Subject: Robot arms for our belt-grinding cells

We run belt-grinding cells in our customers' plants and pay for every repair ourselves. We need a six-axis industrial robot arm with a gripper, 3,000 a year. It takes stainless handle blanks, 262 x 11 x 4 mm, from a rack and draws both sides over a belt, pressing with up to 50 N.

Other tools will follow. The arm must carry 20 kg, gripper included, with the load's centre up to 100 mm in front of the tool face, at a reach of 1,811 mm from the swing axis to the wrist centre. Tools bolt on to ISO 9409-1, 63 mm circle, four M6. We need 300° of swing and a full turn at the tool with its air lines on. The three main axes should reach 150°/s and the wrist axes 300°/s, repeating within 0.1 mm either way.

Grinding dust gets everywhere, so motors and their plugs must be dust-tight. Sludge lies on the floor: only plain structure may sit below 150 mm. The foot must fit a 600 mm square, and our crane lifts 350 kg. Each cell has 200 V three-phase, about 1 kW on average for the arm, and air at 6 bar. The control cabinet stands apart. If the current fails, the arm must not drop and the gripper must not let go.

Our own fitter should change any motor within two hours. Running into the end of an axis should cost us small parts, not a gearbox.

We aim at €22,000 for arm, foot and gripper, without the cabinet. We know you as machine builders with a good gear shop, but it cuts cylindrical gears only, and you have few hands for deburring.

**Design reasoning**

**What the stretched arm asks of each joint**

1. *Worst case.* J1 is the swing, J2 the shoulder, J3 the elbow, J4 to J6 the wrist. With the arm level, the load hangs 1,862 mm from J2: 20 × 9.81 × 1.862 = 365 N m. I estimate the lower arm at 22 kg, the elbow at 36 kg, forearm and wrist at 24 kg and equipment at 6 kg. Together they add about 800 N m. These masses must be checked by weighing.

| Axis | Needs | Motor × ratio, before losses | Rated at joint |
|---|---|---|---|
| J2 | 1,165 N m | 12 × 140 = 1,680 | 1,225 |
| J3 | about 405 | 4.4 × 140 = 616 | 490 |
| J4 | at most 52, with the wrist's off-centre mass | 1.3 × 69.75 = 91 | 62 |
| J5 | 39, plus a little own weight | 91 | 62 |
| J6 | 12, from 50 N at the blank's far end | 1.3 × 46.5 = 60 | 40 |

J1 lifts nothing. Its 2,450 N m peak turns an estimated 220 kg m² up to 150°/s in about a quarter of a second at best.

**Reaching 1,811 mm without overloading J2**

2. *Link lengths.* J2 sits 150 mm ahead of J1, the lower arm is 790 mm, and the wrist centre lies 250 mm above and 835 mm ahead of J3. Stretched, that is 150 + 790 + √(250² + 835²) = 1,811.6 mm.

3. *One-sided lower arm.* A fork would need a second bearing and two cheeks bored in line. A single arm hangs on the angular-contact bearings inside the J2 reducer, with the motor on the other side of the turret wall. At J2's 3,000 N m peak, the waist, about 112 x 72 mm with 13 mm walls, sees 3,000 N m / 90 cm³ = 33 MPa.

4. *Aluminium beyond J2.* A lower arm of the same shape in iron would weigh about 26 kg more and add some 85 N m, which takes J2 past its rating. Lower arm, elbow, forearm and wrist castings are A356-T6. The base is cast iron and the turret ductile iron, where weight costs no lifting torque.

**Swinging 340° with cables inside**

5. *Hollow J1.* Cables looped round the turret would sweep through dust. They rise instead through a pipe of 52 mm bore in a hollow cycloidal reducer and twist over about 430 mm. J1 asks 395° a metre of them and J4, over 440 mm, 455°; robot cables usually bear 180° to 360°. A longer run or a tougher type has to be found. The price is a motor 102 mm off the axis, which drives through a 31-tooth pinion and a centre gear on the pipe; the ratio is 116.

**A wrist that leaves room for air lines**

6. *Motor positions.* J5 and J6 motors at the elbow would need nested shafts that fill the forearm. I put them inside the forearm, just behind the wrist, so only thin leads and two hoses pass the 50 mm bore of J4.

7. *Hypoid pairs.* Three more hollow reducers would strain the price, and J5 and J6 would still need right-angle gears. A 20:31 spur pair and a 45:1 hypoid pair turn the corner and reduce at once. J6 uses the same spur pair, a 15:1 hypoid pair and a 2:1 bevel pair. The gear shop cannot cut these, so they are bought as lapped sets; it makes the spur gears. Thrust on the J5 pinion is at most 62 N m / 26 mm = 2.4 kN at rated torque, on bearings rated 13 kN. Tilting J5 also turns J6, which the controller must correct.

8. *One-sided wrist.* The tilting housing hangs on one crossed roller bearing, and the open side takes the hoses. They coil twice round the gripper's stem, so J6 turns ±270°.

9. *J4 bearings.* Load and forearm put about 250 N m on two 80 x 110 mm bearings 44 mm apart: about 6 kN on the front one before tooth forces, against 30 kN.

**Holding a thin blank against the belt**

10. *Gripper.* A bought pneumatic gripper presses with 500 N a side by air. Over 40 mm wide fingers that resists 20 N m; 50 N at the blank's end makes 11 N m. Grooves in the fingers stop the blank turning. The valve's spring keeps the gripper shut without current, but only while the air lasts, so closing springs inside the gripper add 150 N a side.

**Sludge, dust and crashes**

11. *Pedestal.* Welded plates and a square tube lift the base 175 mm. Eight M16 anchors sit in ears outside the top plate, so a drill reaches them from above.

12. *Dust.* All motors and their plugs are IP67. That is surer than sealing every cover, since the J4 bore and the cable notches stay open.

13. *End stops.* J1 to J3 meet urethane-sleeved M20 pins, laid out for five times rated torque: on J1, 5,500 N m / 0.16 m = 34 kN. Pins and the J1 dog are the parts to renew. At 150°/s J1 brings 220 × 2.62² / 2 = 750 J. Its 3.25 mm sleeve takes at most 0.1 kJ at 34 kN, so the dog must bend some 19 mm; whether it and the other pins can, or need longer buffers, has to be worked out.

**Making 3,000 a year with few hands**

- Base, turret, lower arm, elbow and wrist housing: sand-cast over cores, then milled. They need draft and stock on machined faces.
- Forearm and tilting housing: gravity die-cast. The forearm has 7 mm walls.
- Exposed rims of the large castings' joint faces are chamfered on the mill; small sheet and milled pieces are tumbled. Neither needs a file.
- Shafts, hub and flange: turned, hardened where seals run, ground.
- Spur gears and pinions: hobbed, case-hardened, ground in the bore.
- Gear cases and J4 rear cover: milled from 6061 plate.
- Motor covers: moulded ABS, drafted, with side holes drilled so the moulds need no slides for them.
- Guards, brackets, flat covers and warning plates: laser-cut steel, folded where needed; the warning plates are printed.
- Bought: motors, reducers, hypoid and bevel sets, bearings, seals, gripper, valve, connectors. J1 and J2 share one motor type, J4 to J6 another, which also keeps spares few.

**Building it, and getting back in**

1. Screw the warning plates to turret and elbow. Join pipe, J1 reducer, centre gear, turret and base; bolt them to the pedestal.
2. Bolt the J2 and J3 reducers to the lower arm, and the arm to the turret. Slide in the J2 and J1 motors.
3. Add the elbow and J3 motor, then the forearm on its spindle and the J4 drive.
4. Build the wrist with both motors on a bench; four M6 screws hold it to the forearm. Then fill the five gear chambers and plug them.
5. Bolt the valve and junction box to the elbow. Thread the tested harness from the base, close its clips, then fit gripper, connector plate and covers.
6. Set the encoders on the paired zero holes.

For service, J1 to J4 motors come out from under their covers. For J5 and J6 the wrist comes off, after its plugs are released through the forearm window and the hoses from the gripper and the tilting housing. The brakes are in the motors, so the arm must be propped first. A prop can be forgotten, so an orange plate beside the screws of the J2 motor, and another at the J3 motor, calls for it.

**Check against the brief**

- Reach 1,811 mm: met.
- 20 kg at full reach: to be tested. J2 has only 5% in hand on estimated masses.
- Tool face: met. The flange's 50 mm bore narrows to the standard's 40 mm over the last 10 mm; left at 50 mm, it would need a centring ring for every standard tool. Belt force of 50 N: missed near the free end of a soft blank, which 11 N m / 29 mm³ = 380 MPa bends for good; otherwise to be tested. May the arm press more lightly there? Joint torque and grip suffice by calculation, but the load on the gripper's jaw guides, at 650 N a side with the springs, is not checked.
- Both sides ground: missed on the 40 mm between the fingers. May they stay raw, or will the cell have a rest where the arm can change ends?
- Swing: met, 340°. Tool turn: met, 540° with hoses.
- Speed: geared for 175°/s or more on the main axes and 360°/s or more at the wrist. Under load, to be tested: lifting the stretched arm at 150°/s takes 3 kW from a 2.5 kW motor, so only in short moves.
- Repeatability: to be tested.
- Dust-tight motors and plugs: met by their IP67 rating. Dust can still settle inside the forearm.
- Floor: met; 536 mm over the ears, base 175 mm up.
- Mass: met, about 300 kg. The two M10 eye bolts bear 230 kg each, pulled upright; a lifting pose that overloads neither has to be worked out.
- 200 V: met. Average of 1 kW: to be tested. Air at 6 bar: met.
- Current failure: met for the arm at rest, and for the grip on a blank clear of the belt; missed for a blank left pressed on it at over 27 N, and to be tested below that. The J2 brake holds 12 × 140 = 1,680 N m, the J3 brake 5 × 140 = 700 N m, those of J4 and J5 1.3 × 69.75 = 91 N m. Only 1,680 − 1,165 = 515 N m slows a stretched arm caught sinking: its run-on has to be worked out, and may call for motor braking by the cabinet. Air pressure fades if the compressor stops too. The springs alone then resist 150 N × 40 mm = 6 N m, against 0.1 N m from the blank's own weight. That bears 27 N at the blank's far end; under more, the blank can tip until the pressure eases. The full 50 N needs springs of 11.1 N m / 40 mm = 280 N a side, or a non-return valve in the air feed; neither is in the model yet.
- Motor change in two hours: to be tested.
- Crash: to be tested on J1 to J3; missed on J4 and J5, which have software limits only. J5 needs a stop too, smaller than the M20 pins, and J4, which passes a full turn, one with a trailing dog, both sized to spare the hypoid gears. What shock those gears bear has to be worked out first, and so has room for the J5 stop: the tilting housing turns only 2 mm from the wrist retainer. J6 has no end to hit: too many turns tear its two air hoses, at about 15.3 mm² × 50 MPa × 48 mm = 37 N m against its 90 N m peak.
- Price: not costed; that must be done before release. Shared motors, bought hypoid sets and moulds without slides serve it.

**J4 and J5 still lack stops**

The model that follows has no stops on J4 and J5. They hold up its release, and so do the springs or valve for the grip without air, its trial, and the costing.

design.py (build123d, millimetres) builds the pieces and their assembly, and ends with product, the parts list, where each made piece names the folder of its shop programs. Its other words: bodies: what moves as one, the first standing still; joins: how the copies of a body hold; joints: a tree, each at 0 in the pose drawn; stops: copies that meet at the end of a range; couples: gears, screws, belts and cables; order: each copy with the way it comes from, and how far; show: about six seconds of the product at work; stands: false if it is held, hung or bolted down; mounted: what a wall, door or bench holds; yearly: how many are made in a year; spec: the ratings, loads, sizes and flows of such a product; drives: what moves each axis; tools: tool points with their payload; harnesses: wires and cables with their ends, holds and runs, cut to length; tolerances: datums, sizes and fits that matter, by piece. Part 1 of 5:

FILE: design.py
"""Six-axis hollow-wrist industrial arm, 20 kg at 1,811 mm, on a pedestal and with a gripper for belt grinding.

X is the robot's right, Y its front, Z up. Castings, covers and brackets are drawn in the frame of their link,
round pieces about their own Z axis.
"""

import math
from dataclasses import dataclass, replace
from functools import cache

from build123d import *


X, Y, Z = Vector(1, 0, 0), Vector(0, 1, 0), Vector(0, 0, 1)
UP = (Align.CENTER, Align.CENTER, Align.MIN)


# ---------------------------------------------------------------- forms in which sizes are given


def frame(at, way=Z, across=None):
    """A place whose Z axis points along way, and whose X axis along across."""
    across = (Y if abs(way.X) > 0.9 else X) if across is None else across
    return Plane(origin=at, x_dir=across - way * across.dot(way), z_dir=way).location


def spot(place, x=0, y=0, z=0):
    return (place * Pos(x, y, z)).position


def heading(place, way):
    return spot(place, *way) - place.position


def polar(radius, degrees):
    return radius * math.cos(math.radians(degrees)), radius * math.sin(math.radians(degrees))


def ring(d, count, first=0, on=Location()):
    return tuple(spot(on, *polar(d / 2, first + 360 * k / count)) for k in range(count))


def grid(xs, ys, zs):
    return tuple(Vector(x, y, z) for x in xs for y in ys for z in zs)


def four_ways(points):
    """Points (x, y, size) of one side of a square, and those of the three others."""
    return tuple((c * x - s * y, s * x + c * y, size) for c, s in ((1, 0), (0, 1), (-1, 0), (0, -1)) for x, y, size in points)


def both_sides(points):
    """Corners (x, y, radius) up the right side of an outline, and down the left."""
    return (*points, *((-x, y, r) for x, y, r in points[::-1]))


def oblong(x0, x1, y0, y1, r=0):
    return (x0, y0, r), (x1, y0, r), (x1, y1, r), (x0, y1, r)


@dataclass(frozen=True, eq=False)
class Cut:
    """A machined feature, from at along way. size: a diameter, or (width, height, corner radius), or the outline of a broken edge. cored: the hole that is there before.
    until: the plane at which a broken edge runs out."""

    kind: str
    at: Vector
    way: Vector
    size: object
    depth: float
    cored: float = 0
    until: Plane = None


def sunk(kind, floor, way, size, depth, cored=0):
    """A face, pocket, counterbore or seat, given by its floor."""
    return Cut(kind, Vector(floor) - way * depth, way, size, depth, cored)


def drilled(kind, points, way, d, depth):
    return [Cut(kind, Vector(p), way, d, depth) for p in points]


@dataclass(frozen=True, eq=False)
class Bolts:
    """Like screws: their heads bear at seats, they go in along way and reach their thread after grip. A blind thread runs on past their tips by spare pitches."""

    d: int
    length: int
    grip: float
    way: Vector
    seats: tuple
    norm: str = "ISO4762"
    spare: int = 2

    def holes(self, start=0, end=None):
        return drilled("drill", [p + self.way * start for p in self.seats], self.way, CLEARANCE[self.d], (end or self.grip) - start)

    def sinks(self, depth, d=None):
        return [sunk("sink", p, self.way, d or COUNTERBORE[self.d], depth) for p in self.seats]

    def taps(self, through=0):
        depth = through or math.ceil(self.length - self.grip + self.spare * PITCH[self.d])
        return drilled("tap through" if through else "tap", [p + self.way * self.grip for p in self.seats], self.way, self.d, depth)

    def on(self, place):
        return replace(self, way=heading(place, self.way), seats=tuple(spot(place, *p) for p in self.seats))


@dataclass(frozen=True, eq=False)
class Teeth:
    module: float
    count: int
    start: float
    end: float

    @property
    def pitch_r(self):
        return self.module * self.count / 2

    @property
    def tip(self):
        return self.module * (self.count + 2)


@dataclass(frozen=True, eq=False)
class Turned:
    """A round piece from z = start: its outside and its bore as steps (diameter, up to z), and the chamfer of its corners."""

    start: float
    outside: tuple
    inside: tuple = ()
    edge: float = 0.5
    teeth: tuple = ()
    keyway: tuple = ()  # bore, from, to


@dataclass(frozen=True, eq=False)
class Motor:
    """A servo motor whose flange lies on z = 0 and whose shaft points to +z. Its sockets are on the side of +x."""

    square: int
    length: int
    flange: int
    pilot: tuple  # diameter, height
    bolt_circle: int
    bolt: tuple  # thread, length
    shaft: tuple  # diameter, shoulder, end
    key: int  # length
    end_thread: int
    rotor: tuple  # diameter, length
    brake: int  # length
    cap: tuple  # diameter, length
    oring: int


@dataclass(frozen=True, eq=False)
class Reducer:
    """A cycloidal reducer from z = 0, where its three planets lie, to z = length."""

    length: int
    carrier: int
    bore: int
    body: tuple  # diameter, from, to
    flange: tuple  # diameter, from, to
    pin_circle: int
    pin: int
    throw: float
    crank: int
    sun: Teeth
    planet: Teeth
    oring: tuple  # bore, z of the face that it seals


@dataclass(frozen=True, eq=False)
class Hypoid:
    """A high-ratio hypoid pair: a worm-like pinion that lies across the face of its wheel."""

    starts: int
    pitch: float  # along the pinion
    offset: float  # of the pinion from the wheel's axis; a negative one takes a left hand
    stand: float  # of the pinion's axis from the tips of the wheel's teeth
    head: tuple  # diameter, from, to
    neck: int
    face: tuple  # the wheel's teeth, from radius to radius
    flank: int  # degrees
    play: float  # on each flank

    @property
    def ratio(self):
        return HYPOID_TEETH // self.starts

    @property
    def lead(self):
        return math.copysign(self.starts * self.pitch, self.offset)


@dataclass(frozen=True, eq=False)
class Sheet:
    """A flat face of sheet metal with its holes (x, y, d) and windows. A fold is (from, to, 90 or -90 degrees, sheet): a flange on that edge."""

    t: float
    outline: tuple
    holes: tuple = ()
    windows: tuple = ()
    folds: tuple = ()


def bend_radius(t):
    return t if t < 4 else 1.5 * t


@dataclass(frozen=True, eq=False)
class Clip:
    """A P-clip for a bundle of d: its foot lies on at, up is the way its screw comes out, and its loop lies toward side."""

    d: float
    at: tuple
    up: Vector
    side: Vector

    @property
    def place(self):
        return frame(self.at, self.up, self.side)

    @property
    def eye(self):
        return spot(self.place, CLIP_REACH[self.d], 0, self.d / 2 + CLIP_LINER + CLIP_T)

    @property
    def bolts(self):
        return Bolts(5, 8, CLIP_GRIP, -self.up, (spot(self.place, z=CLIP_GRIP),))  # the washer under its head is not drawn


# ---------------------------------------------------------------- sizes

# Metric screws to ISO 261, ISO 273 and ISO 4762; keys to DIN 6885
PITCH = {3: 0.5, 4: 0.7, 5: 0.8, 6: 1, 8: 1.25, 10: 1.5, 12: 1.75, 16: 2, 20: 2.5}
CLEARANCE = {3: 3.4, 4: 4.5, 5: 5.5, 6: 6.6, 8: 9, 10: 11, 12: 13.5, 16: 18}
COUNTERBORE = {3: 6.5, 4: 7.5, 5: 9.5, 6: 11, 8: 14, 10: 17.5, 12: 20, 16: 30}
HEAD = {3: (5.5, 2.5), 4: (7, 3), 5: (8.5, 4), 6: (10, 5), 8: (13, 6), 10: (16, 8), 12: (18, 10), 16: (24, 14)}  # diameter, key
KEY = {9: (3, 3, 1.8, 1.4), 10: (3, 3, 1.8, 1.4), 14: (5, 5, 3, 2.3), 22: (6, 6, 3.5, 2.8), 80: (10, 8, 5, 3.3)}  # shaft: width, height, depth in shaft and in hub
DRAFT, END_DRAFT = 2, 1.5
PRESSURE = math.radians(20)  # of all gear teeth but the hypoid ones
SLOPE, END_SLOPE = math.tan(math.radians(DRAFT)), math.tan(math.radians(END_DRAFT))
STOCK = 3  # on cast faces that are machined
LEAD_IN = 0.5
EDGE_BREAK = 0.5  # on the cut edges of castings and plates that a hand meets; small pieces are tumbled
MOUTH_RUN = 0.2  # by so much the chamfer mill's point passes the wall of a spot face
CAST_EDGE = 1.5  # radius on the edges of small cast pads and lugs
SLIP = 0.04  # play of a spigot in its seat
COVER_SLIP = 0.16  # play of a wide cover's spigot, which centres no gear or bearing
PILOT_SLIP = 0.02  # the pilots of motors and reducers are h7, and are drawn at the middle of it; their seats are H7
WASHER = {8: (8.4, 16, 1.6), 10: (10.5, 20, 2)}  # ISO 7089
CORD, THIN_CORD = 2, 1.5  # of the O-rings, which are squeezed by a quarter
CHANNEL = (2.5, 1.55)  # width and depth of a milled O-ring groove
NIP, RING_UNDER = 0.25, 0.1  # gap under a retainer, so that its screws still clamp a bearing ring that is so much under its width
SHIM = 0.5  # nominal; each shim is chosen at assembly, to set a mesh or take up end play
BEAD = 0.8  # by so much the bead of a plastic liner is wider than its bore
LIP_PRELOAD = 0.9  # the lip of a reducer's seal is so much smaller than its track
CLIP_T, CLIP_W, CLIP_LINER, CLIP_BEND, CLIP_HOLE, CLIP_GRIP = 0.8, 12, 1.5, 1.5, 5.3, 1.8  # P-clips to DIN 3016
CLIP_REACH = {8: 12.5, 10: 13, 16: 14.5, 20: 15.5, 22: 16}  # bundle: from its axis to the screw
CLIP_WRAP = {8: (4.7, 281), 10: (5.34, 285), 16: (7, 294), 20: (7.96, 299), 22: (8.41, 301)}  # bundle: straight length and angle of the rubber

# Axes
PEDESTAL_H = 175
SHOULDER_H, SHOULDER_Y, LOWER_ARM, ELBOW_RISE, FOREARM, FLANGE_Y = 525, 150, 790, 250, 835, 100
POSE = {"J1": -6, "J2": -28, "J3": -29, "J4": 0, "J5": -89, "J6": 0}  # J2 counts forward, J3 upward from square to the lower arm
RANGE = {"J1": (-170, 170), "J2": (-100, 160), "J3": (-85, 180), "J4": (-200, 200), "J5": (-140, 140), "J6": (-270, 270)}
TURRET = Pos(0, 0, PEDESTAL_H)
BASE = TURRET * Rot(0, 0, -POSE["J1"])
ARM = TURRET * Pos(0, SHOULDER_Y, SHOULDER_H) * Rot(-POSE["J2"], 0, 0)
ELBOW = ARM * Pos(0, 0, LOWER_ARM) * Rot(POSE["J3"], 0, 0)
FORE = ELBOW * Pos(0, 0, ELBOW_RISE) * Rot(0, POSE["J4"], 0)
WRIST = FORE * Pos(0, FOREARM, 0)
TILT = WRIST * Rot(POSE["J5"], 0, 0)
TOOL = TILT * Rot(0, POSE["J6"], 0) * frame((0, FLANGE_Y, 0), Y)


def on_j2(x, way=X):
    return frame((x, SHOULDER_Y, SHOULDER_H), way)


def on_x(x, way=X):
    return frame((x, 0, 0), way)


def on_y(y, way=Y):
    return frame((0, y, 0), way)


def on_j4(y, way=Y):
    return frame((0, y, ELBOW_RISE), way)


# Motors and reducers
BIG = Motor(130, 186, 14, (110, 5), 145, (8, 30), (22, 6, 27), 16, 6, (72, 70), 30, (104, 32), 114)
MID = Motor(90, 156, 10, (80, 5), 100, (6, 22), (14, 8, 28), 14, 4, (48, 56), 28, (76, 28), 82)
SMALL = Motor(55, 112, 7, (40, 3), 63, (4, 14), (9, 6, 25), 12, 4, (29, 46), 18, (50, 22), 44)
MAIN_BEARING_W = 9
PINS = 40  # in each reducer's ring; a disc has one lobe less
J1_REDUCER = Reducer(84, 228, 65, (240, 1, 78), (280, 7, 78), 216, 7, 1.5, 22, Teeth(1.5, 54, 0, 13), Teeth(1.5, 45, 1, 13), (242, 7))
J2_REDUCER = Reducer(75, 176, 24, (190, 8, 76), (222, 42, 62), 166, 6, 1.3, 18, Teeth(1, 18, 52, 65), Teeth(1, 63, 1, 13), (191, 62))
J3_REDUCER = Reducer(67, 130, 20, (142, 6, 68), (172, 34, 62), 122, 4, 0.9, 14, Teeth(0.8, 18, 58, 70), Teeth(0.8, 63, 1, 11), (143, 62))
J1_UNIT, J2_UNIT, J3_UNIT = frame((0, 0, 340), -Z), on_j2(4), frame((44, 0, 0), X, -Y)  # the grease inlets of J2 and J3 pass on the +X of these, where a carrier has a crank and no screw
J1_CASE_BOLTS = Bolts(10, 70, 55, -Z, ring(260, 16, 11.25, Pos(0, 0, 62)))
J2_CASE_BOLTS = Bolts(8, 35, 20, Z, ring(206, 16, 11.25, Pos(0, 0, J2_REDUCER.flange[1])))
J3_CASE_BOLTS = Bolts(6, 40, 28, Z, ring(157, 16, 11.25, Pos(0, 0, J3_REDUCER.flange[1])))
J1_CARRIER_BOLTS = Bolts(12, 40, 24, -Z, tuple(p for k, p in enumerate(ring(184, 12, 0, Pos(0, 0, 108))) if k % 4), spare=1)  # their holes end blind in the carrier's plate, which is the floor of the grease room
J2_CARRIER_BOLTS = Bolts(10, 45, 29, Z, tuple(p for k, p in enumerate(ring(154, 12, 0, Pos(0, 0, -29))) if k % 4))
J3_CARRIER_BOLTS = Bolts(8, 55, 43, Z, tuple(p for k, p in enumerate(ring(114, 12, 0, Pos(0, 0, -43))) if k % 4))

# J1 centre gear, cable pipe and input pinions
J1_PINION_TEETH, J1_WHEEL_TEETH = Teeth(1.5, 31, 31, 47), Teeth(1.5, 105, 39, 51)
J1_OFFSET = J1_PINION_TEETH.pitch_r + J1_WHEEL_TEETH.pitch_r
CENTRE_GEAR_Z, PIPE_Z, PIPE_BEARING_Z, PIPE_SEAL_Z = 326, 256, 359, 398
PIPE_BEARING, PIPE_SEAL = (60, 78, 10), (60, 80, 8)  # 6812; DIN 3760
PIPE_RING, GEAR_RING = (58.5, 63.1, 1.5), (74.2, 79.8, 2)  # snap rings without lugs, SW 60 and SB 78, in their grooves: they pass each other at 5.5
# The hob runs out over the necks behind the small teeth of the centre gear and behind those of the J2 and J3 pinions
CENTRE_GEAR = Turned(0, ((J1_REDUCER.sun.tip, J1_REDUCER.sun.end), (76, 29), (88, J1_WHEEL_TEETH.start), (J1_WHEEL_TEETH.tip, J1_WHEEL_TEETH.end), (88, 58)),
                     ((66, 32), (72, 33), (78, 53), (GEAR_RING[1], 55.1), (78, 58)), teeth=(J1_REDUCER.sun, J1_WHEEL_TEETH))
PIPE_ORING, PIPE_ORING_Z = 62, (4, 6.7)
CABLE_PIPE = Turned(-6, ((90, 0), (J1_REDUCER.bore - SLIP, PIPE_ORING_Z[0]), (PIPE_ORING, PIPE_ORING_Z[1]), (J1_REDUCER.bore - SLIP, 10), (64, 103), (60, 123), (PIPE_RING[0], 124.6), (60, 156)),
                    ((52, 143.8), (53, 147.2), (52, 156)), 1)
PIPE_BUSH = Turned(142, ((52 - SLIP, 144), (52 + BEAD, 147), (52 - SLIP, 156), (59, 160)), ((46, 160),), 1)
PIPE_BOLTS = Bolts(5, 14, 6, Z, ring(78, 6, 30, Pos(0, 0, CABLE_PIPE.start)))
# The blind keyways of these three pinions run out into a groove that is deeper than they are
MAIN_PINION_BORE = ((22, 25), (28.5, 28))
J1_PINION = Turned(6, ((38, J1_PINION_TEETH.start), (J1_PINION_TEETH.tip, J1_PINION_TEETH.end)), (*MAIN_PINION_BORE, (6.6, J1_PINION_TEETH.end)), teeth=(J1_PINION_TEETH,), keyway=(22, 6, 26))
J2_PINION = Turned(6, ((37, 31), (15, J2_REDUCER.sun.start), (J2_REDUCER.sun.tip, J2_REDUCER.sun.end)), (*MAIN_PINION_BORE, (6.6, J2_REDUCER.sun.end)), teeth=(J2_REDUCER.sun,), keyway=(22, 6, 26))
J3_PINION = Turned(8, ((26, 36), (12, 58), (J3_REDUCER.sun.tip, 70)), ((14, 27), (19.5, 30), (4.5, 70)), teeth=(J3_REDUCER.sun,), keyway=(14, 8, 28))
J1_PINION_BOLT, J2_PINION_BOLT, J3_PINION_BOLT = Bolts(6, 35, 20, -Z, (Z * J1_PINION_TEETH.end,)), Bolts(6, 50, 38, -Z, (Z * J2_REDUCER.sun.end,)), Bolts(4, 50, 42, -Z, (Z * J3_REDUCER.sun.end,))
DECK_Z, J2_MOTOR_X, J3_MOTOR_X = 410, -47, -14
J1_MOTOR, J2_MOTOR, J3_MOTOR = frame((-J1_OFFSET, 0, DECK_Z), -Z), on_j2(J2_MOTOR_X), on_x(J3_MOTOR_X)
SOCKETS_ROUND = Rot(0, 0, 90)  # the sockets of the J1 motor look back, those of the J2 motor up

# Pedestal
PEDESTAL_W, PEDESTAL_TOP_T, PEDESTAL_FLOOR_T, PEDESTAL_HOLE = 430, 20, 15, 260
COLUMN, COLUMN_WALL = oblong(-175, 175, -175, 175, 16), 8
FLOOR_HALF, FLOOR_EAR = 183, (85, 55, 268)  # an ear amid each side of the floor plate: half width at its root and at its tip, and its reach
ANCHOR_D, ANCHORS = 18, ((-30, 242), (30, 242))  # M16 anchors in each ear, clear of the top plate, so that drill and driver reach them from above
PEDESTAL_FIXTURE = grid((-150, 150), (-70, 70), (0,))  # holes inside the column that hold each plate on the mill

# Base
FOOT_W, FOOT_T, FOOT_PAD, FOOT_PAD_H, FOOT_AT, BASE_H, BASE_WALL, BASE_CEILING, BASE_HOLE = 343, 15, 78, 26, 148, 259, 19, 230, 104
BASE_ROWS = ((8, 332, 116), (176, 316, 114), (BASE_H + STOCK, 294, 145))  # z, width, corner radius
STOP_RIB = oblong(-35, 35, 110, 194, 34)  # under the stop pin
FOOT_BOLTS = Bolts(16, 45, 24, -Z, grid((-FOOT_AT, FOOT_AT), (-FOOT_AT, FOOT_AT), (24,)))
FIXTURE_D, BASE_FIXTURE = 6.6, grid((-160, 160), (-120, 120), (FOOT_PAD_H,)) + grid((-120, 120), (-160, 160), (FOOT_PAD_H,))  # holes that hold the casting on the mill
CEILING_FIXTURE = tuple(Vector(*polar(62, a), BASE_H + STOCK) for a in range(165, 376, 30))
PANEL_Y, PANEL_Z, PANEL_W, PANEL_H, PANEL_T, PANEL_RIM = -192, 122, 208, 190, 4, 20
PANEL = frame((0, PANEL_Y, PANEL_Z), Vector(0, -1, SLOPE).normalized())
PANEL_BOLTS = Bolts(5, 12, PANEL_T, -Z, grid((-94, 94), (-85, 0, 85), (PANEL_T,)))
INLETS, INLET_CUTOUT, INLET_FLANGE, INLET_H = ((-36, -50), (-36, 16)), (66, 34), (93, 43), 29  # heavy-duty housings, size 10 B
INLET_LEVER, INLET_PIN, INLET_OVER_LEVERS = ((13, 11, 4), (26, 11, 4), (50, 30, 1), (50, 39, 1), (13, 22, 4)), (20, 17), 57  # the outline of a locking lever, and its pivot
INLET_BOLTS, INLET_BACK = Bolts(4, 8, 4, -Z, grid((-41.5, 41.5), (-16, 16), (PANEL_T + 4,))), 6
BATTERY_AT, BATTERY_W, BATTERY_DEPTH, BATTERY_FLANGE, CELL = (51, 34), 60, 54, (64, 82), (26, 50)  # four cells of IEC size C
BATTERY_BOLTS = Bolts(4, 12, 7, -Z, grid((-18, 18), (-36, 36), (PANEL_T + 7,)))
AIR_INLET_AT, EARTH_AT = (36, -44), (68, -44)
BATTERY_BOARD, BOARD_T, BOARD_HOLE, STANDOFF = (70, 32), 1.6, 3.2, 8
BATTERY_BOARD_AT = frame((-36, 52, PANEL_T - STANDOFF), -Z)
BATTERY_BOARD_BOLTS = Bolts(3, 6, BOARD_T, -Z, grid((-30, 30), (-11, 11), (BOARD_T,)))
BASE_BRACKET_Z, BRACKET_T = BASE_CEILING + 2, 5
BRACKET_BEND = BRACKET_T + bend_radius(BRACKET_T)
BASE_BRACKET_BOLTS = Bolts(6, 16, BRACKET_T, Z, grid((-16, 16), (64,), (BASE_BRACKET_Z - BRACKET_T,)))
# Urethane-sleeved pins, met 0.5 to 1.5 degrees past the ranges of J1 to J3 and struck close to their collars. They bear the reducers' shock torques, five times rated: 34, 46 and 22 kN.
# Beyond that the J1 dog bends and takes up the blow, as do the pins of J2 and J3; they are renewed after a crash
STOP_CORE, STOP_L, STOP_COLLAR, STOP_STUD, STOP_D, J1_STOP_D = 22, 24, (36, 3), (20, 28), 32, 28
J1_STOP = frame((0, 160, BASE_H))
J2_STOP = on_j2(28) * Pos(*polar(132, 240))
J3_STOP = on_x(83) * Pos(*polar(115, 42.5))
STOP_BOSS_R, STOP_TAP = 21.5, STOP_STUD[1] + 5

# Turret
TURRET_Z, TURRET_R = 333, 150
TURRET_PROFILE = ((0, 327), (TURRET_R, 327), (TURRET_R, 366, 8), (94, 389, 30), (56, 412, 10), (0, 412))  # radius, z
GEAR_ROOM = ((0, 318), (117, 318), (117, 344, 3), (87, 346), (85, 348), (85, 381, 4), (55, 381), (48, 388), (33, 388), (33, 420), (0, 420))
DECK, DECK_X = oblong(-72, 72, 338, DECK_Z + 9, 14), -172
WALL, WALL_X = ((20, 350, 5), (140, 338, 8), (252, 450, 60), (252, 627, 101), (48, 627, 101), (48, 436, 40), (20, 400, 5)), (-33, 5)
J2_PAD_R, J2_PAD_X, J2_PAD_TAPER, J2_MOTOR_PAD, J2_CORE = 97, 8, 0.5, oblong(-68, 68, -68, 68, 12), 102
SHELF, SHELF_X, SHELF_Z = oblong(-176, -70, 345, 390, 8), (-74, 100), 385
NOSE_X, NOSE_FACE, NOSE_Z, NOSE_HALF = (-30, 4), 12, 540, 14
NOSE = oblong(NOSE_FACE - STOCK, 70, NOSE_Z - NOSE_HALF, NOSE_Z + NOSE_HALF, 5)  # carries the clip above the cable pipe
ARM_RELIEF, ARM_RELIEF_X = ((152, 309, 5), (200, 400, 5), (71, 400, 5)), 62  # the lower arm dips into it at the end of its swing
TURRET_FIXTURE = tuple(Vector(*polar(136, a), 375) for a in (22.5, 0, -22.5, 112.5, 135, 225))  # holes that hold the casting on the mill
FIXTURE_SINK = 14  # their countersink, measured above the sloping skin
COVER_LUG_Z, COVER_LUG_X = (492, 560), -86
DOG_SEAT_X, DOG_SEAT_Y = 47, -171  # half width and rear face
DOG_FOOT, DOG_SINK, DOG_PLAY = (35, 21), 5, 0.6  # half width and height; the foot lies in a slot of the turret, whose ends take the shear
DOG_SIDE = ((DOG_FOOT[0], 0, 0), (DOG_FOOT[0], -DOG_FOOT[1], 1), (15, -DOG_FOOT[1], 2.5), (11, -75, 6))
DOG = Sheet(20, (*((-x, y, r) for x, y, r in DOG_SIDE), *DOG_SIDE[::-1]))
DOG_AT, DOG_HOLE = frame((0, -148, TURRET_Z + DOG_SINK), -Y), (0, -41, 9)
DOG_BOLTS = Bolts(10, 40, DOG_FOOT[1], Y, grid((-26, 26), (-DOG_FOOT[1],), (10,)))
HORN_Z = 680
HORN = ((126, 605, 5), (204, 605, 5), (188, HORN_Z + 2, 6), (152, HORN_Z + 2, 6))  # carries the front eye; both eyes stand upright, and are pulled along their shanks
EYES = tuple(frame(at, Z, Vector(1, -0.6, 0)) for at in ((-46, -160, SHELF_Z), (-15, 170, HORN_Z)))
TURRET_PLUGS = (frame((DECK_X + 1, 14, 380), -X), frame((-15, 249, SHOULDER_H), Y), frame((60, -86, SHELF_Z + 1)))  # grease: J1 out, J2 in, J1 in

# Shoulder cover: each facet is a point on it and the way it looks
COVER_RIM, COVER_WALL, COVER_R, COVER_REAR, COVER_FRONT = -66, 3.5, 16, -142, 250
SHOULDER_FACETS = (
    ((-240, 0, 0), (-1, 0, 0)),
    ((COVER_RIM, COVER_REAR, 0), (-SLOPE, -1, 0)),
    ((COVER_RIM, COVER_FRONT, 0), (-SLOPE, 1, 0)),
    ((COVER_RIM, 0, 411), (-SLOPE, 0, -1)),
    ((COVER_RIM, COVER_REAR, 704), (-SLOPE, 0.1, 1)),
    ((-240, 0, 634), (-1, 0, 1.1)),
    ((-240, -66, 0), (-0.56, -1, 0)),
    ((COVER_RIM, 150, 411), (-SLOPE, 0.26, -1)),
    ((-240, 0, 440), (-0.6, 0, -1)),
    ((-160, -118, 640), (-0.42, -1, 0.14)),
)
SHOULDER_NOTCH = ((-176, -76, 12), (0, -86), (0, 86), (-176, 76, 12))  # for the J1 motor
COVER_BACK = frame((COVER_RIM, COVER_REAR, 0), Vector(-SLOPE, -1, 0).normalized(), Vector(1, -SLOPE, 0))
COVER_FACE = frame((COVER_RIM, COVER_FRONT, 0), Vector(-SLOPE, 1, 0).normalized(), Vector(-1, -SLOPE, 0))
COVER_BACK_BOLTS = Bolts(5, 10, COVER_WALL, -Z, grid((-10,), (442, 668), (0,)))
COVER_FACE_BOLTS = Bolts(5, 10, COVER_WALL, -Z, grid((10,), COVER_LUG_Z, (0,)))

# Lower arm: distance from J2, inner and outer face, half width, radius of the inner and of the outer edges
ARM_ROWS = ((0, 72, 130, 108, 10, 24), (70, 70, 142, 104, 10, 26), (130, 62, 152, 93, 10, 26), (175, 66, 161, 80, 12, 26), (285, 103, 181, 61, 13, 24),
            (400, 115, 190, 57, 13, 22), (570, 118, 190, 56, 13, 22), (660, 114, 183, 63, 12, 22), (730, 110, 168, 78, 9, 22), (790, 110, 150, 83, 8, 20))
ARM_WALL, ARM_ROOM, ARM_HOLES, ARM_HOLE_D = 13, (135, 672), (245, 415, 585), 40
J2_HUB, J3_HUB = (114, 66, 136, 22), (88, 106, 155, 20)  # radius, joint face, outer face, edge radius
J2_LUG, J3_LUG = (146, 42, 30.5), (128, 38, 88)  # stop lugs: radius, half angle, inner face as cast
ARM_PAD_X, ARM_PADS, ARM_PAD = 194, (225, 300, 530, 600), (28, 80)
ARM_FIXTURE = grid((ARM_PAD_X,), (0,), (255, 415, 573))  # holes that hold the casting on the mill
ARM_PLUGS = (frame((J2_HUB[2] + 2, 0, 0), X), frame((J3_HUB[2] + 2, 0, LOWER_ARM), X))  # grease outlets of J2 and J3
ARM_COVER_T = 2  # stiff enough to be tumbled
ARM_COVER_BOLTS = Bolts(5, 10, ARM_COVER_T, -X, grid((ARM_PAD_X + ARM_COVER_T,), (-32, 32), ARM_PADS[1:3]))

# Elbow casing
ELBOW_R, ELBOW_X = 76, 47
ELBOW_D = ((-ELBOW_R, -ELBOW_R, ELBOW_R - 1), (ELBOW_R, -ELBOW_R, 22), (ELBOW_R, ELBOW_R, 22), (-ELBOW_R, ELBOW_R, ELBOW_R - 1))
ELBOW_WEB = ((-46, 40, 5), (60, -62, 5), (214, 80, 12), (214, 112, 5), (122, 112, 5), (100, 94, 5), (-46, 94, 5))
ELBOW_SHELF_X, ELBOW_SHELF_Y, ELBOW_TOP = (-64, 60), (-56, 124), 101
ELBOW_SHELF = oblong(*ELBOW_SHELF_Y, 82, 106, 5)
ELBOW_NECK, ELBOW_NECK_X = ((115, 90, 5), (234, 90, 8), (234, 122, 8), (206, 132, 10), (206, 185, 5), (115, 185, 5)), (-73, 54)
DRUM_REAR, DRUM_FRONT, DRUM_RIDGE = 112, 268, 1.5
DRUM_ROWS = ((DRUM_REAR - 8, 105, 28), (206, 105, 28), (DRUM_FRONT + 7, 75, 60))  # y, half width across flats, corner radius
DRUM_ROOM = ((0, 95), (89, 95), (89, 204, 10), (76, 228, 3), (67, 228, 3), (65, 201), (63, 199), (48, 199), (48, 205), (52, 208), (52, 285), (0, 285))  # radius, y
NECK_ROOM = oblong(-8, 38, 128, 193, 10)
SIGHT_GLASS = frame((-104, 176, ELBOW_RISE + 20), -X)
DRUM_TAPS = tuple(frame((-104, 136, ELBOW_RISE + z), -X) for z in (-30, 30))  # spot-faced M8 holes for equipment
ELBOW_PLUGS = (frame((24, 2 - ELBOW_R, 0), -Y), frame((0, 160, ELBOW_RISE + 104), Z), frame((ELBOW_NECK_X[1] - 2, 160, 121), X))  # J3 grease in, J4 oil in and out
J3_COVER_X, J3_COVER_WALL, J3_COVER_BEVEL, J3_COVER_R, J3_COVER_DRAFT = -180, 3, 14, 10, 1
J3_COVER_DIMPLE = ((0, -1), (16, -1), (10, 1), (0, 1))  # amid its end: radius, depth
J3_COVER_BOLTS = tuple(Bolts(4, 10, J3_COVER_WALL, -way, (way * (ELBOW_R - 0.1) - X * 7,), "ISO7380") for way in (-Y, -Z))
J3_COVER_NOTCH = ((-66, -30, 8), (20, -35), (20, 49), (-66, 44, 8))

# Warning plates beside the screws of the J2 and J3 motors, printed "Prop the arm first: the brake is in this motor". They lie clear of the carrier screws
WARNING_T, WARNING_AT = 1.5, (frame((WALL_X[0], 232, sum(COVER_LUG_Z) / 2), -X, Z), frame((J3_MOTOR_X, 34, 59), -X))
WARNING_BOLTS = Bolts(4, 10, WARNING_T, -Z, grid((-13, 13), (0,), (WARNING_T,)), "ISO7380")

# The spur stage and hypoid pinion of J4, J5 and J6: z = 0 is the housing's face, +x points away from the motor
SPUR_PINION_TEETH, SPUR_WHEEL_TEETH = Teeth(1, 20, 14.2, 25.2), Teeth(1, 31, -15, -5)
SPUR_DISTANCE = SPUR_PINION_TEETH.pitch_r + SPUR_WHEEL_TEETH.pitch_r
SPUR_PINION = Turned(6, ((16, 14.2), (SPUR_PINION_TEETH.tip, 25.2)), ((9, 25.2),), 0.3, (SPUR_PINION_TEETH,), (9, 6, 25.2))
SPUR_PINION_BOLT = Bolts(4, 10, 1.2, -Z, (Z * (SPUR_PINION_TEETH.end + 1),), "ISO7380")
SPUR_WHEEL = Turned(-15, ((SPUR_WHEEL_TEETH.tip, -5), (21, SHIM)), ((10, SHIM),), 0.3, (SPUR_WHEEL_TEETH,), (10, -15, SHIM))
# 7302 B, back to back, for the pinion's thrust: 2.2 kN at the rated torque of J5. The gear case clamps their outer rings over a shim, and a shim under the pinion's shoulder sets its mesh
PINION_BEARING, PINION_SEAT, PINION_RELIEF, PINION_SHOULDER = (15, 42, 13), 60, 34, (21, 3)
PINION_BEARING_Z = (SHIM, PINION_SEAT - PINION_BEARING[2])
PINION_SPACER, PINION_SLEEVE = (Turned(SHIM + PINION_BEARING[2], ((d, PINION_BEARING_Z[1]),), ((bore, PINION_BEARING_Z[1]),), 0.3) for d, bore in ((22, 15.2), (41.9, 35)))
CASE_T, WHEEL_ROOM, NUT_ROOM, PINION_ROOM, MOTOR_SEAT = 30, (35, 16), (17, 22), 26, 5  # the rooms in a gear case: diameter, depth; the motors' screw holes end blind, 3 short of them
SMALL_MOTOR = Pos(-SPUR_DISTANCE, 0, -CASE_T)
HYPOID_TEETH, HYPOID_CLEARANCE = 45, 0.4
HYPOIDS = {"J4": Hypoid(1, 6, -38, 10, (26, 78, 102), 18, (64, 85), 20, 0.06), "J5": Hypoid(1, 4, -26, 7, (18, 83, 98), 13, (36, 50), 20, 0.06), "J6": Hypoid(3, 3.3, 20, 7, (17.2, 103, 115), 13, (25, 35), 30, 0.1)}
BEVEL_RATIO, BEVEL_MODULE, BEVEL_TEETH, BEVEL_FACE = 2, 2, 20, (0.85, 1.07)  # the pinion's teeth; they run between these shares of the cone distance

# J4
J4_DRIVE = frame((HYPOIDS["J4"].offset, 167, 96), Z, Y)
J4_CASE, J4_CASE_GROOVE = oblong(-59, 63, -33, 33, 8), oblong(-42, 25, -25, 25, 24)
J4_CASE_BOLTS = Bolts(5, 40, CASE_T, Z, grid((26, 54), (-26, 26), (-CASE_T,)))
J4_DOWELS = (Vector(40, 26, 0), Vector(40, -26, 0))
J4_BEARING, J4_BEARING_Y, J4_FRONT_SEAL, J4_REAR_SEAL = (80, 110, 16), (205, 249), (90, 105, 8), (70, 90, 10)  # 7916 A; DIN 3760
J4_SPACER = Turned(221, ((109.9, J4_BEARING_Y[1] - SHIM),), ((101, J4_BEARING_Y[1] - SHIM),))  # with its shim, it makes up for the widths of both outer rings
J4_RETAINER = Turned(265, ((110 - COVER_SLIP, DRUM_FRONT + NIP), (142, 280)), ((100, 272), (105, 280)), 1)
J4_RETAINER_BOLTS = Bolts(5, 16, 6, -Z, ring(126, 8, 22.5, Pos(0, 0, DRUM_FRONT + 6)))
ROOT_Y = 298
J4_SPINDLE = Turned(98, ((70, 160), (80, 174), (77, 179), (80, 265), (90, 282), (126, ROOT_Y), (76 - SLIP, ROOT_Y + 5)), ((56, 115.8), (57, 119.2), (56, ROOT_Y + 5)), 1)
J4_THREAD, J4_KEY = (80, 2, 160, 174), (189, 18)  # M80 x 2 for a KM 16 nut; the key's middle and length; its section is that of a 35 shaft, to spare the spindle's wall
ROOT_BOLTS = Bolts(8, 25, 7, Z, ring(107, 10, 18, Pos(0, 0, ROOT_Y - 7)))
J4_RING = Turned(177, ((170, 194), (90, J4_BEARING_Y[0] - SHIM)), ((80, J4_BEARING_Y[0] - SHIM),), keyway=(80, 177, 205))
J4_NUT = (105, 162, 177)
J4_LINER = Turned(94, ((66, 98), (56 - SLIP, 116), (56 + BEAD, 119), (56 - SLIP, 122), (55, 200)), ((50, 200),), 1)
J4_COVER_T, J4_COVER_PILOT, J4_COVER_SPIGOT, J4_COVER_DISH = 13, 184, 4, (140, 2)
J4_COVER = on_j4(DRUM_REAR, -Y)
J4_COVER_BOLTS = Bolts(5, 16, 7, -Z, ring(204, 8, 22.5, Pos(0, 0, 7)))
CUP_RIM, CUP_WALL, CUP_R, CUP_SLOPE = 80, 2.5, 9, math.tan(math.radians(1))
CUP_FACETS = (
    ((0, 0, -92), (0, 0, -1)),
    ((-73.5, 0, 66), (-1, 0, -CUP_SLOPE)),
    ((-2.3, 0, 66), (1, 0, -CUP_SLOPE)),
    ((0, 232.5, 66), (0, 1, -CUP_SLOPE)),
    ((0, 78, 66), (0, -1, -CUP_SLOPE)),
    ((0, 186, -92), (0, 1, -0.7)),
)
CUP_NOTCH = ((-58, -30, 8), (-18, -30, 8), (-13, 100), (-63, 100))
CUP_SIDE = frame((-73.5, 0, 66), Vector(-1, 0, -CUP_SLOPE).normalized(), -Y)
SOCKET_PLATE_T, SOCKETS, SOCKET_HOLE, TOOL_PLUG_L = 3, ((-206, -20), (-206, -58)), 25.5, 72
CUP_BOLTS = Bolts(4, 12, CUP_WALL + SOCKET_PLATE_T, -Z, grid((-176, -212), (6,), (SOCKET_PLATE_T,)), "ISO7380")
TOOL_SOCKET, SENSOR_SOCKET = (CUP_SIDE * Pos(*at, SOCKET_PLATE_T) for at in SOCKETS)

# Forearm: y, left and right face, half height, radius of the left and of the right edges
WRIST_FACE = -128  # from the wrist centre
NOSE_Y = FOREARM + WRIST_FACE - CASE_T
FORE_ROWS = ((ROOT_Y - 6, -66, 66, 65, 58, 58), (325, -66, 70, 65, 50, 50), (385, -62, 112, 65, 38, 28), (440, -58, 138, 65, 34, 16), (545, -50, 138, 65, 30, 15),
             (575, -20, 138, 65, 24, 15), (610, 34, 138, 65, 15, 15), (NOSE_Y + 6, 34, 138, 65, 15, 15))
FORE_WALL, FORE_ROOM, ROOT_PILOT, HOSE_WAY = 7, (326, 655), 76, 50
HOSE_GROMMET, HOSE_GROMMET_Y = (9, 50.6, 10), 554  # it shuts the hose way toward the tool, and sits on a shoulder in a cast collar
HOSE_SHOULDER, GROMMET_LIP = (44, 5), (47, 4, 2.5)  # bore and thickness; diameter, length and lead-in of the lip that snaps in behind the shoulder
FORE_MOUTH, FORE_WINDOW, FORE_PAD, FORE_PAD_X = oblong(53, 117, -58, 58, 6), oblong(452, 626, -32, 32, 12), oblong(434, 644, -47, 47, 10), 140
FORE_COVER = Sheet(2, oblong(436, 642, -45, 45, 8))
GASKET_T, GASKET_GAP = 1.5, 1.2  # under the cover, free and squeezed
FORE_COVER_BOLTS = Bolts(4, 10, FORE_COVER.t + GASKET_GAP, -X, grid((FORE_PAD_X + GASKET_GAP + FORE_COVER.t,), (444, 539, 634), (-39, 39)), "ISO7380")
LEDGE_Y = (460, 472)
FORE_LEDGES = ((oblong(10, 40, *LEDGE_Y, 1.5), -70), (oblong(-70, 2, *LEDGE_Y, 1.5), 16))  # outline and lower face; they carry the clips inside

# Wrist, from its centre
WHEEL_X, WRIST_MOTOR_Z = {"J5": 101, "J6": 103}, 28.5  # the wheels' tooth tips: the J6 pinion goes in over those of J5
WRIST_STAGES = tuple((WHEEL_X[axis] + HYPOIDS[axis].stand, -HYPOIDS[axis].offset, side * WRIST_MOTOR_Z) for axis, side in (("J5", 1), ("J6", -1)))  # x and z of the pinion, z of its motor
J5_DRIVE, J6_DRIVE = (frame((x, WRIST_FACE, z), Y, Vector(math.sqrt(SPUR_DISTANCE**2 - (z - motor) ** 2), 0, z - motor)) for x, z, motor in WRIST_STAGES)
WRIST_CASE_AT = on_y(WRIST_FACE)
WRIST_CASE_DRIVES = tuple(WRIST_CASE_AT.inverse() * drive for drive in (J5_DRIVE, J6_DRIVE))
WRIST_MOTORS = tuple(Pos((drive * SMALL_MOTOR).position) for drive in WRIST_CASE_DRIVES)
WRIST_CASE, WRIST_CASE_GROOVE = oblong(35, 137, -65, 65, 15), oblong(66, 134, -50, 50, 24)
WRIST_BOLTS = Bolts(6, 55, CASE_T + 12, -Z, grid((45, 129.5), (-52, 52), (12,)))  # a straight driver passes the tilting housing to all four when J5 stands at zero
WRIST_CASE_BOLTS = Bolts(6, 35, 23, Z, grid((45,), (-17, 17), (-23,)))  # from behind; they close the wrist as a unit on the bench
WRIST_DOWELS = (Vector(44, 35, 0), Vector(46, -35, 0))
HEAD_R, HEAD_X = 62, (71, 123)
NECK_ROWS = ((WRIST_FACE + 8, 53, 120, 58, 12, 14), (-85, 66, 120, 58, 12, 14), (-55, 73, 120, 58, 12, 14), (0, 74, 119, 58, 10, 12))
PINION_BOSS, PINION_BOSS_Y, PINION_CORE = (82, 137.5, 52, 26, 26), (WRIST_FACE + 6, -50), 30  # faces, half height and edge radii
HEAD_ROOM = ((0, 60), (47, 60), (47, 84), (44, 87), (44, 92), (48.5, 92), (48.5, 135), (0, 135))  # radius, x
HEAD_BORE = 103
WRIST_COVER = Turned(-3, ((HEAD_BORE - COVER_SLIP, 0), (2 * HEAD_R, 5), (96, 8)), edge=1)
WRIST_COVER_BOLTS = Bolts(4, 12, 5, -Z, ring(114.5, 8, 0, Pos(0, 0, 5)), "ISO7380")
WRIST_PLUGS = (Pos(24, 24, 8), Pos(-24, -24, 8))  # oil of J5 and J6, in and out
ROLLER_BEARING, WRIST_SEAL = (70, 100, 13), (80, 95, 6)
RETAINER = Turned(-3, ((100 - SLIP, NIP), (122, 8)), ((90, 2), (95, 8)))
RETAINER_BOLTS = Bolts(4, 12, 3.5, -Z, ring(111, 8, 22.5, Pos(0, 0, 3.5)))
TILT_R, TILT_Y, TILT_HUB_R, TILT_HUB_X, TILT_PAD_X, TILT_PAD_Y, HUB_ORING = 61, (6, 60), 41, (26, 62), -59.5, 32, 69
J5_RETAINER, J6_RETAINER = on_x(HEAD_X[0], -X), on_y(TILT_Y[1])
CROSS_BEARING, CROSS_BEARING_X = (15, 35, 11), (50, 80)  # 7202 B, back to back
J5_WEB_X, J5_SEAT_X = (84, 95), 90  # the wheel's web is centred in the roller bearing, and its screws are sunk clear of the J6 wheel
J5_HUB = Turned(CROSS_BEARING_X[0], ((48 - SLIP, 62), (80, 74), (70, J5_WEB_X[0] - NIP), (42, 91)),
                ((CROSS_BEARING[1], CROSS_BEARING_X[0] + CROSS_BEARING[2]), (30, CROSS_BEARING_X[1]), (CROSS_BEARING[1], 91)))
J5_BOLTS = Bolts(5, 40, J5_SEAT_X - TILT_HUB_X[1], -Z, ring(59, 8, 22.5, Pos(0, 0, J5_SEAT_X)))
J5_RING = Turned(J5_WEB_X[0], ((ROLLER_BEARING[0], 87 + SHIM), (79, 90), (85, 93), (100, WHEEL_X["J5"])), ((43, J5_WEB_X[1]), (72, WHEEL_X["J5"])))
SPLINE, SPLINE_SHAFT, SPLINE_HUB = (16, 0.8), (12.2, 13.84), (12.4, 14)  # DIN 5480 14 x 0.8 x 16: teeth and module, and the diameters of shaft and hub
J6_RING = Turned(91 + SHIM, ((22, 96), (70, WHEEL_X["J6"])), ((SPLINE_HUB[0], WHEEL_X["J6"]),))
CROSS_SPACER = Turned(CROSS_BEARING_X[0] + CROSS_BEARING[2], ((19, CROSS_BEARING_X[1]),), ((15.2, CROSS_BEARING_X[1]),), 0.3)
CROSS_SHAFT = Turned(44, ((20, CROSS_BEARING_X[0] - SHIM), (15, 90.5), (SPLINE_SHAFT[0], 102.5), (10, 112)))
BORE_SEAL, BORE_SEAL_Y, BORE_ORING, BORE_ORING_Z, LINER_SEAT = (50, 58, 4), 14, 49, (51, 53.7), (52, 58)
FLANGE = Turned(47 + NIP, ((70, 57), (80, FLANGE_Y)), (LINER_SEAT, (50, FLANGE_Y - 10), (40, FLANGE_Y)), 1)  # hole circle, pin hole, centring bore and outside to ISO 9409-1-63-4-M6
FLANGE_PIN = Vector(31.5, 0, 0)
BEVEL_BOLTS = Bolts(4, 20, 11 + NIP, Z, ring(60, 8, 22.5, Pos(0, 0, 36)))
# The liner keeps the oil out of the bore. It is pressed into the flange over a static O-ring, and turns with it in a lip seal of the tilting housing
LINER_PRESS = 0.04
WRIST_LINER = Turned(7, ((BORE_SEAL[0], 48), (LINER_SEAT[0] + LINER_PRESS, BORE_ORING_Z[0]), (BORE_ORING, BORE_ORING_Z[1]), (LINER_SEAT[0] + LINER_PRESS, LINER_SEAT[1])), ((46, LINER_SEAT[1]),))

# Gripper, from the flange
STEM_PILOT, STEM_PLAY = 14, 0.1  # the play of each spigot lets it go in together with its dowel
STEM = Turned(-4, ((FLANGE.inside[-1][0] - STEM_PLAY, 0), (78, 14), (48, 32), (40, 100), (STEM_PILOT - STEM_PLAY, 104)), edge=1)
STEM_BOLTS = Bolts(6, 16, 7, -Z, ring(63, 4, 45, Pos(0, 0, 7)))
GRIPPER_Z, GRIPPER_PLATE_T, GRIPPER_H, GRIPPER = 112, 12, 96, oblong(-42, 42, -46, 46, 6)
GRIPPER_PLATE_BOLTS = Bolts(6, 16, 5, -Z, ring(28, 4, 45, Pos(0, 0, 105)))
GRIPPER_BOLTS = Bolts(6, 22, GRIPPER_PLATE_T, Z, grid((-33, 33), (-37, 37), (100,)))
STEM_PIN, GRIPPER_PINS = Vector(14, 0, GRIPPER_Z - GRIPPER_PLATE_T), grid((-33, 33), (0,), (GRIPPER_Z,))  # dowels that clock the plate on the stem, and set the gripper on the plate
JAW_Z, JAW_STROKE, JAW_AT, JAW_WEB, JAW_FOOT, JAW = GRIPPER_Z + GRIPPER_H, 10, 3, 1.6, 32, (30, 14, 34)  # width, thickness, length
JAW_TEETH, RACK = Teeth(1, 18, JAW_Z - 22, JAW_Z - 14.5), (13, -14, 8)  # the jaws' racks: back, from, to
BLANK, BLANK_Z = (262, 4, 11), 326
FINGER_W, JAW_SPARE = 40, 1.5  # each jaw has this much stroke left when the fingers meet the blank
NEST, NEST_PLAY, FINGER_SLOT, SLOT_PLAY = 1.5, 0.1, 2, 0.14  # the blank's edges lie in a groove of each finger, so that the belt cannot turn it; a slot straddles the jaw
NEST_Y, FINGER_Y = BLANK[1] / 2 - JAW_SPARE, JAW_AT + JAW[1]
FINGER = ((FINGER_Y - FINGER_SLOT, 214), (35, 214, 2), (35, 296, 10), (20, 337, 2), (NEST_Y - NEST, 337), (NEST_Y - NEST, 306), (FINGER_Y - FINGER_SLOT, 290, 10))  # y, z
FINGER_BOLTS = Bolts(6, 22, 11, -Y, grid((0,), (28,), (222, 235)))
GRIPPER_PORTS = tuple(frame((x, 46, z), Y, -Z) for x, z in ((16, 164), (32, 186)))
PORT_THREAD, FITTING_MOUTH = (9.728, 0.907), (18, 0, 12)  # G1/8

# Equipment on the elbow
EQUIPMENT_T = 4
EQUIPMENT_Z = ELBOW_TOP + EQUIPMENT_T
EQUIPMENT = ((-128, -68, 5), (4, -68, 12), (4, -150, 5), (84, -150, 5), (84, 66, 5), (-24, 66, 3), (-24, 82, 3), (-128, 82, 5))
EQUIPMENT_BOLTS = Bolts(6, 16, EQUIPMENT_T, -Z, grid((-18, 30), (-42, 14), (EQUIPMENT_Z,)))
BOX, BOX_WALL, BOX_LID = (148, 156, 92), 3, 14  # length, height, depth
BOX_AT = frame((-33, 8, EQUIPMENT_Z + BOX[1] / 2), -X, -Y)
BOX_BOLTS = Bolts(5, 12, EQUIPMENT_T, Z, grid((-76, -100), (-36, 52), (ELBOW_TOP,)), "ISO7380")
LID_BOLTS = Bolts(4, 20, 9, -Z, grid((-66, 66), (-70, 70), (BOX[2] - 5,)))
GLANDS = (frame((0, BOX[1] / 2, 50), Y), frame((BOX[0] / 2, -56, 26), X))
VALVE_BOARD, VALVE_BOARD_AT = (70, 50), Pos(0, 0, 10)
VALVE_BOARD_BOLTS = Bolts(3, 6, BOARD_T, -Z, grid((-30, 30), (-20, 20), (BOARD_T,)))
VALVE_AT, VALVE_BASE, VALVE, VALVE_COIL, VALVE_CAP = Pos(60, -50, EQUIPMENT_Z), (44, 72, 31), (28, 72, 51), (32, 96, 38), (28, 40, 40)
VALVE_BOLTS = Bolts(4, 35, VALVE_BASE[2], -Z, grid((-18, 18), (-28, 28), (VALVE_BASE[2],)))
VALVE_PORTS = (frame((-6, 18, VALVE_BASE[2] + VALVE[2]), Z, Y), frame((6, -18, VALVE_BASE[2] + VALVE[2]), Z, Vector(0.2, 1, 0)))
VALVE_SUPPLY = frame((0, VALVE_BASE[1] / 2, 14), Y, -X)

# Cable clips, by link
TRUNK, TURRET_BUNDLE, ARM_BUNDLE, WRIST_BUNDLE, HOSE_PAIR, TOOL_CABLE, VALVE_CABLE = 22, 20, 16, 10, 8, 8, 5  # diameters
GUARD_AT = COVER_BACK * frame((0, 0, -COVER_WALL), -Z, -X)
GUARD_BOLTS = Bolts(6, 16, BRACKET_T, -Y, grid((-14, -40), (SHELF_Z + BRACKET_T,), (BRACKET_BEND + 14,))).on(GUARD_AT)
ELBOW_BRACKET_BOLTS = Bolts(6, 16, 5, -Z, grid((14, 46), (78,), (ELBOW_TOP + 5,)))
MAST_BOLTS = Bolts(5, 16, BRACKET_T + EQUIPMENT_T, -Z, grid((7 + BRACKET_BEND + 14,), (43, 57), (EQUIPMENT_Z + BRACKET_T,)))
CLIPS = {
    "base": Clip(TRUNK, (-CLIP_REACH[TRUNK], 12, 160), -Y, X),
    "nose": Clip(TRUNK, (-CLIP_REACH[TRUNK], NOSE_FACE, NOSE_Z), -Y, X),
    "guard": Clip(TURRET_BUNDLE, spot(GUARD_AT, -38, 520, BRACKET_T), heading(GUARD_AT, Z), heading(GUARD_AT, -X)),
    "shelf": Clip(ARM_BUNDLE, (86, -146, SHELF_Z - 1), Z, Y),
    "arm low": Clip(ARM_BUNDLE, (ARM_PAD_X, -CLIP_REACH[ARM_BUNDLE], ARM_PADS[0]), X, Y),
    "arm high": Clip(ARM_BUNDLE, (ARM_PAD_X, -CLIP_REACH[ARM_BUNDLE], ARM_PADS[3]), X, Y),
    "elbow out": Clip(ARM_BUNDLE, (205, 117, ELBOW_TOP + 5), Z, -Y),
    "elbow in": Clip(ARM_BUNDLE, (72, 117, ELBOW_TOP + 5), Z, -Y),
    "J4 leads": Clip(WRIST_BUNDLE, (7, 50, ELBOW_RISE - 20.5), -X, Z),
    "J4 hoses": Clip(HOSE_PAIR, (7, 50, ELBOW_RISE + 20.5), -X, -Z),
    "fore leads": Clip(WRIST_BUNDLE, (40, 466, -24), X, Z),
    "fore hoses": Clip(HOSE_PAIR, (2, 466, 24), X, -Z),
    "tilt hoses": Clip(HOSE_PAIR, (TILT_PAD_X, TILT_PAD_Y - 4, 0), -X, Vector(0, *polar(1, 60))),  # it points the hoses into their coil
    "gripper hoses": Clip(HOSE_PAIR, (-20, 46, GRIPPER_Z - GRIPPER_PLATE_T / 2), Y, -Z),
}


# ---------------------------------------------------------------- sketches and features that many pieces share


def outline(points):
    """A face inside points (x, y) or (x, y, corner radius)."""
    corners, path = [Vector(p[0], p[1]) for p in points], []
    for k, (here, p) in enumerate(zip(corners, points)):
        back, on = (corners[k - 1] - here).normalized(), (corners[(k + 1) % len(corners)] - here).normalized()
        r, half = p[2] if len(p) > 2 else 0, math.radians(back.get_angle(on)) / 2
        path.append((here + back * (r / math.tan(half)), here + (back + on).normalized() * (r / math.sin(half) - r), here + on * (r / math.tan(half))) if r else (here,))
    edges = []
    for before, corner in zip(path[-1:] + path, path):
        edges.append(Edge.make_line(before[-1], corner[0]))
        if len(corner) > 1:
            edges.append(Edge.make_three_point_arc(*corner))
    face = Face(Wire(edges))
    return face if face.normal_at().Z > 0 else -face


def inset(points, by):
    """The corners of an anticlockwise outline, moved inward."""
    corners, moved = [Vector(p[0], p[1]) for p in points], []
    for k, (here, p) in enumerate(zip(corners, points)):
        a, b = (here - corners[k - 1]).normalized(), (corners[(k + 1) % len(corners)] - here).normalized()
        to = here + Z.cross(a + b) * (by / (1 + a.dot(b)))
        moved.append((to.X, to.Y, max(p[2] - math.copysign(1, a.cross(b).Z) * by, 0.5) if len(p) > 2 and p[2] else 0))
    return moved

def prism(points, place, depth):
    return Solid.extrude(place * outline(points), heading(place, Z) * depth)


def rod(d, place, length):
    return Solid.make_cylinder(d / 2, length, Plane(place))


def spun(points, place=Location()):
    """A solid of revolution from points (radius, z) or (radius, z, corner radius)."""
    return place * Solid.revolve(Plane.XZ * outline(points), 360, Axis.Z)


def drafted(points, parting, below, above, edge=0):
    """An outline on the parting plane, drawn to both sides with draft and rounded at its two ends."""
    face, pull = parting * outline(points), heading(parting, Z)
    with BuildPart() as block:
        for way, depth in ((-pull, -below), (pull, above)):
            if depth:
                loft([face, Pos(way * depth) * parting * outline(inset(points, depth * SLOPE))], ruled=True)
                if edge:
                    fillet(block.faces().sort_by(Axis((0, 0, 0), way))[-1].edges(), min(edge, depth - 1))
    return block.part


def roofed(solid, pull, *ends):
    """Gives draft to the ends of a casting that lie along the pull. Each end is a point on the parting plane and the way it looks."""
    for at, way in ends:
        for side in (1, -1):
            solid = solid.split(Plane(at, z_dir=way + pull * (side * END_SLOPE)), Keep.BOTTOM)
    return solid


def between(rows, s):
    """The row at s, on curves that pass through the given rows and never overshoot them."""
    rates = [[(v - u) / (b[0] - a[0]) for u, v in zip(a, b)] for a, b in zip(rows, rows[1:])]
    slopes = [rates[0], *([2 * p * q / (p + q) if p * q > 0 else 0 for p, q in zip(a, b)] for a, b in zip(rates, rates[1:])), rates[-1]]
    k = max(i for i in range(len(rows) - 1) if rows[i][0] <= s)
    h = rows[k + 1][0] - rows[k][0]
    t = (s - rows[k][0]) / h
    return [(1 + 2 * t) * (1 - t) ** 2 * a + t * (1 - t) ** 2 * h * p + t * t * (3 - 2 * t) * b + t * t * (t - 1) * h * q for a, b, p, q in zip(rows[k], rows[k + 1], slopes[k], slopes[k + 1])]


def ridged(x0, x1, half, r0, r1):
    """A rounded box section whose sides lean in from the parting line."""
    lean = half * SLOPE
    return (x0, 0), (x0 + lean, -half, r0), (x1 - lean, -half, r1), (x1, 0), (x1 - lean, half, r1), (x0 + lean, half, r0)


def pad_rim(x0, x1, half):
    """The outline of a cast pad that is drawn both ways along x."""
    low = ((x0, -half - x0 * SLOPE, CAST_EDGE), (0, -half, 0), (x1, -half + x1 * SLOPE, CAST_EDGE))
    return (*low, *((x, -y, r) for x, y, r in low[::-1]))
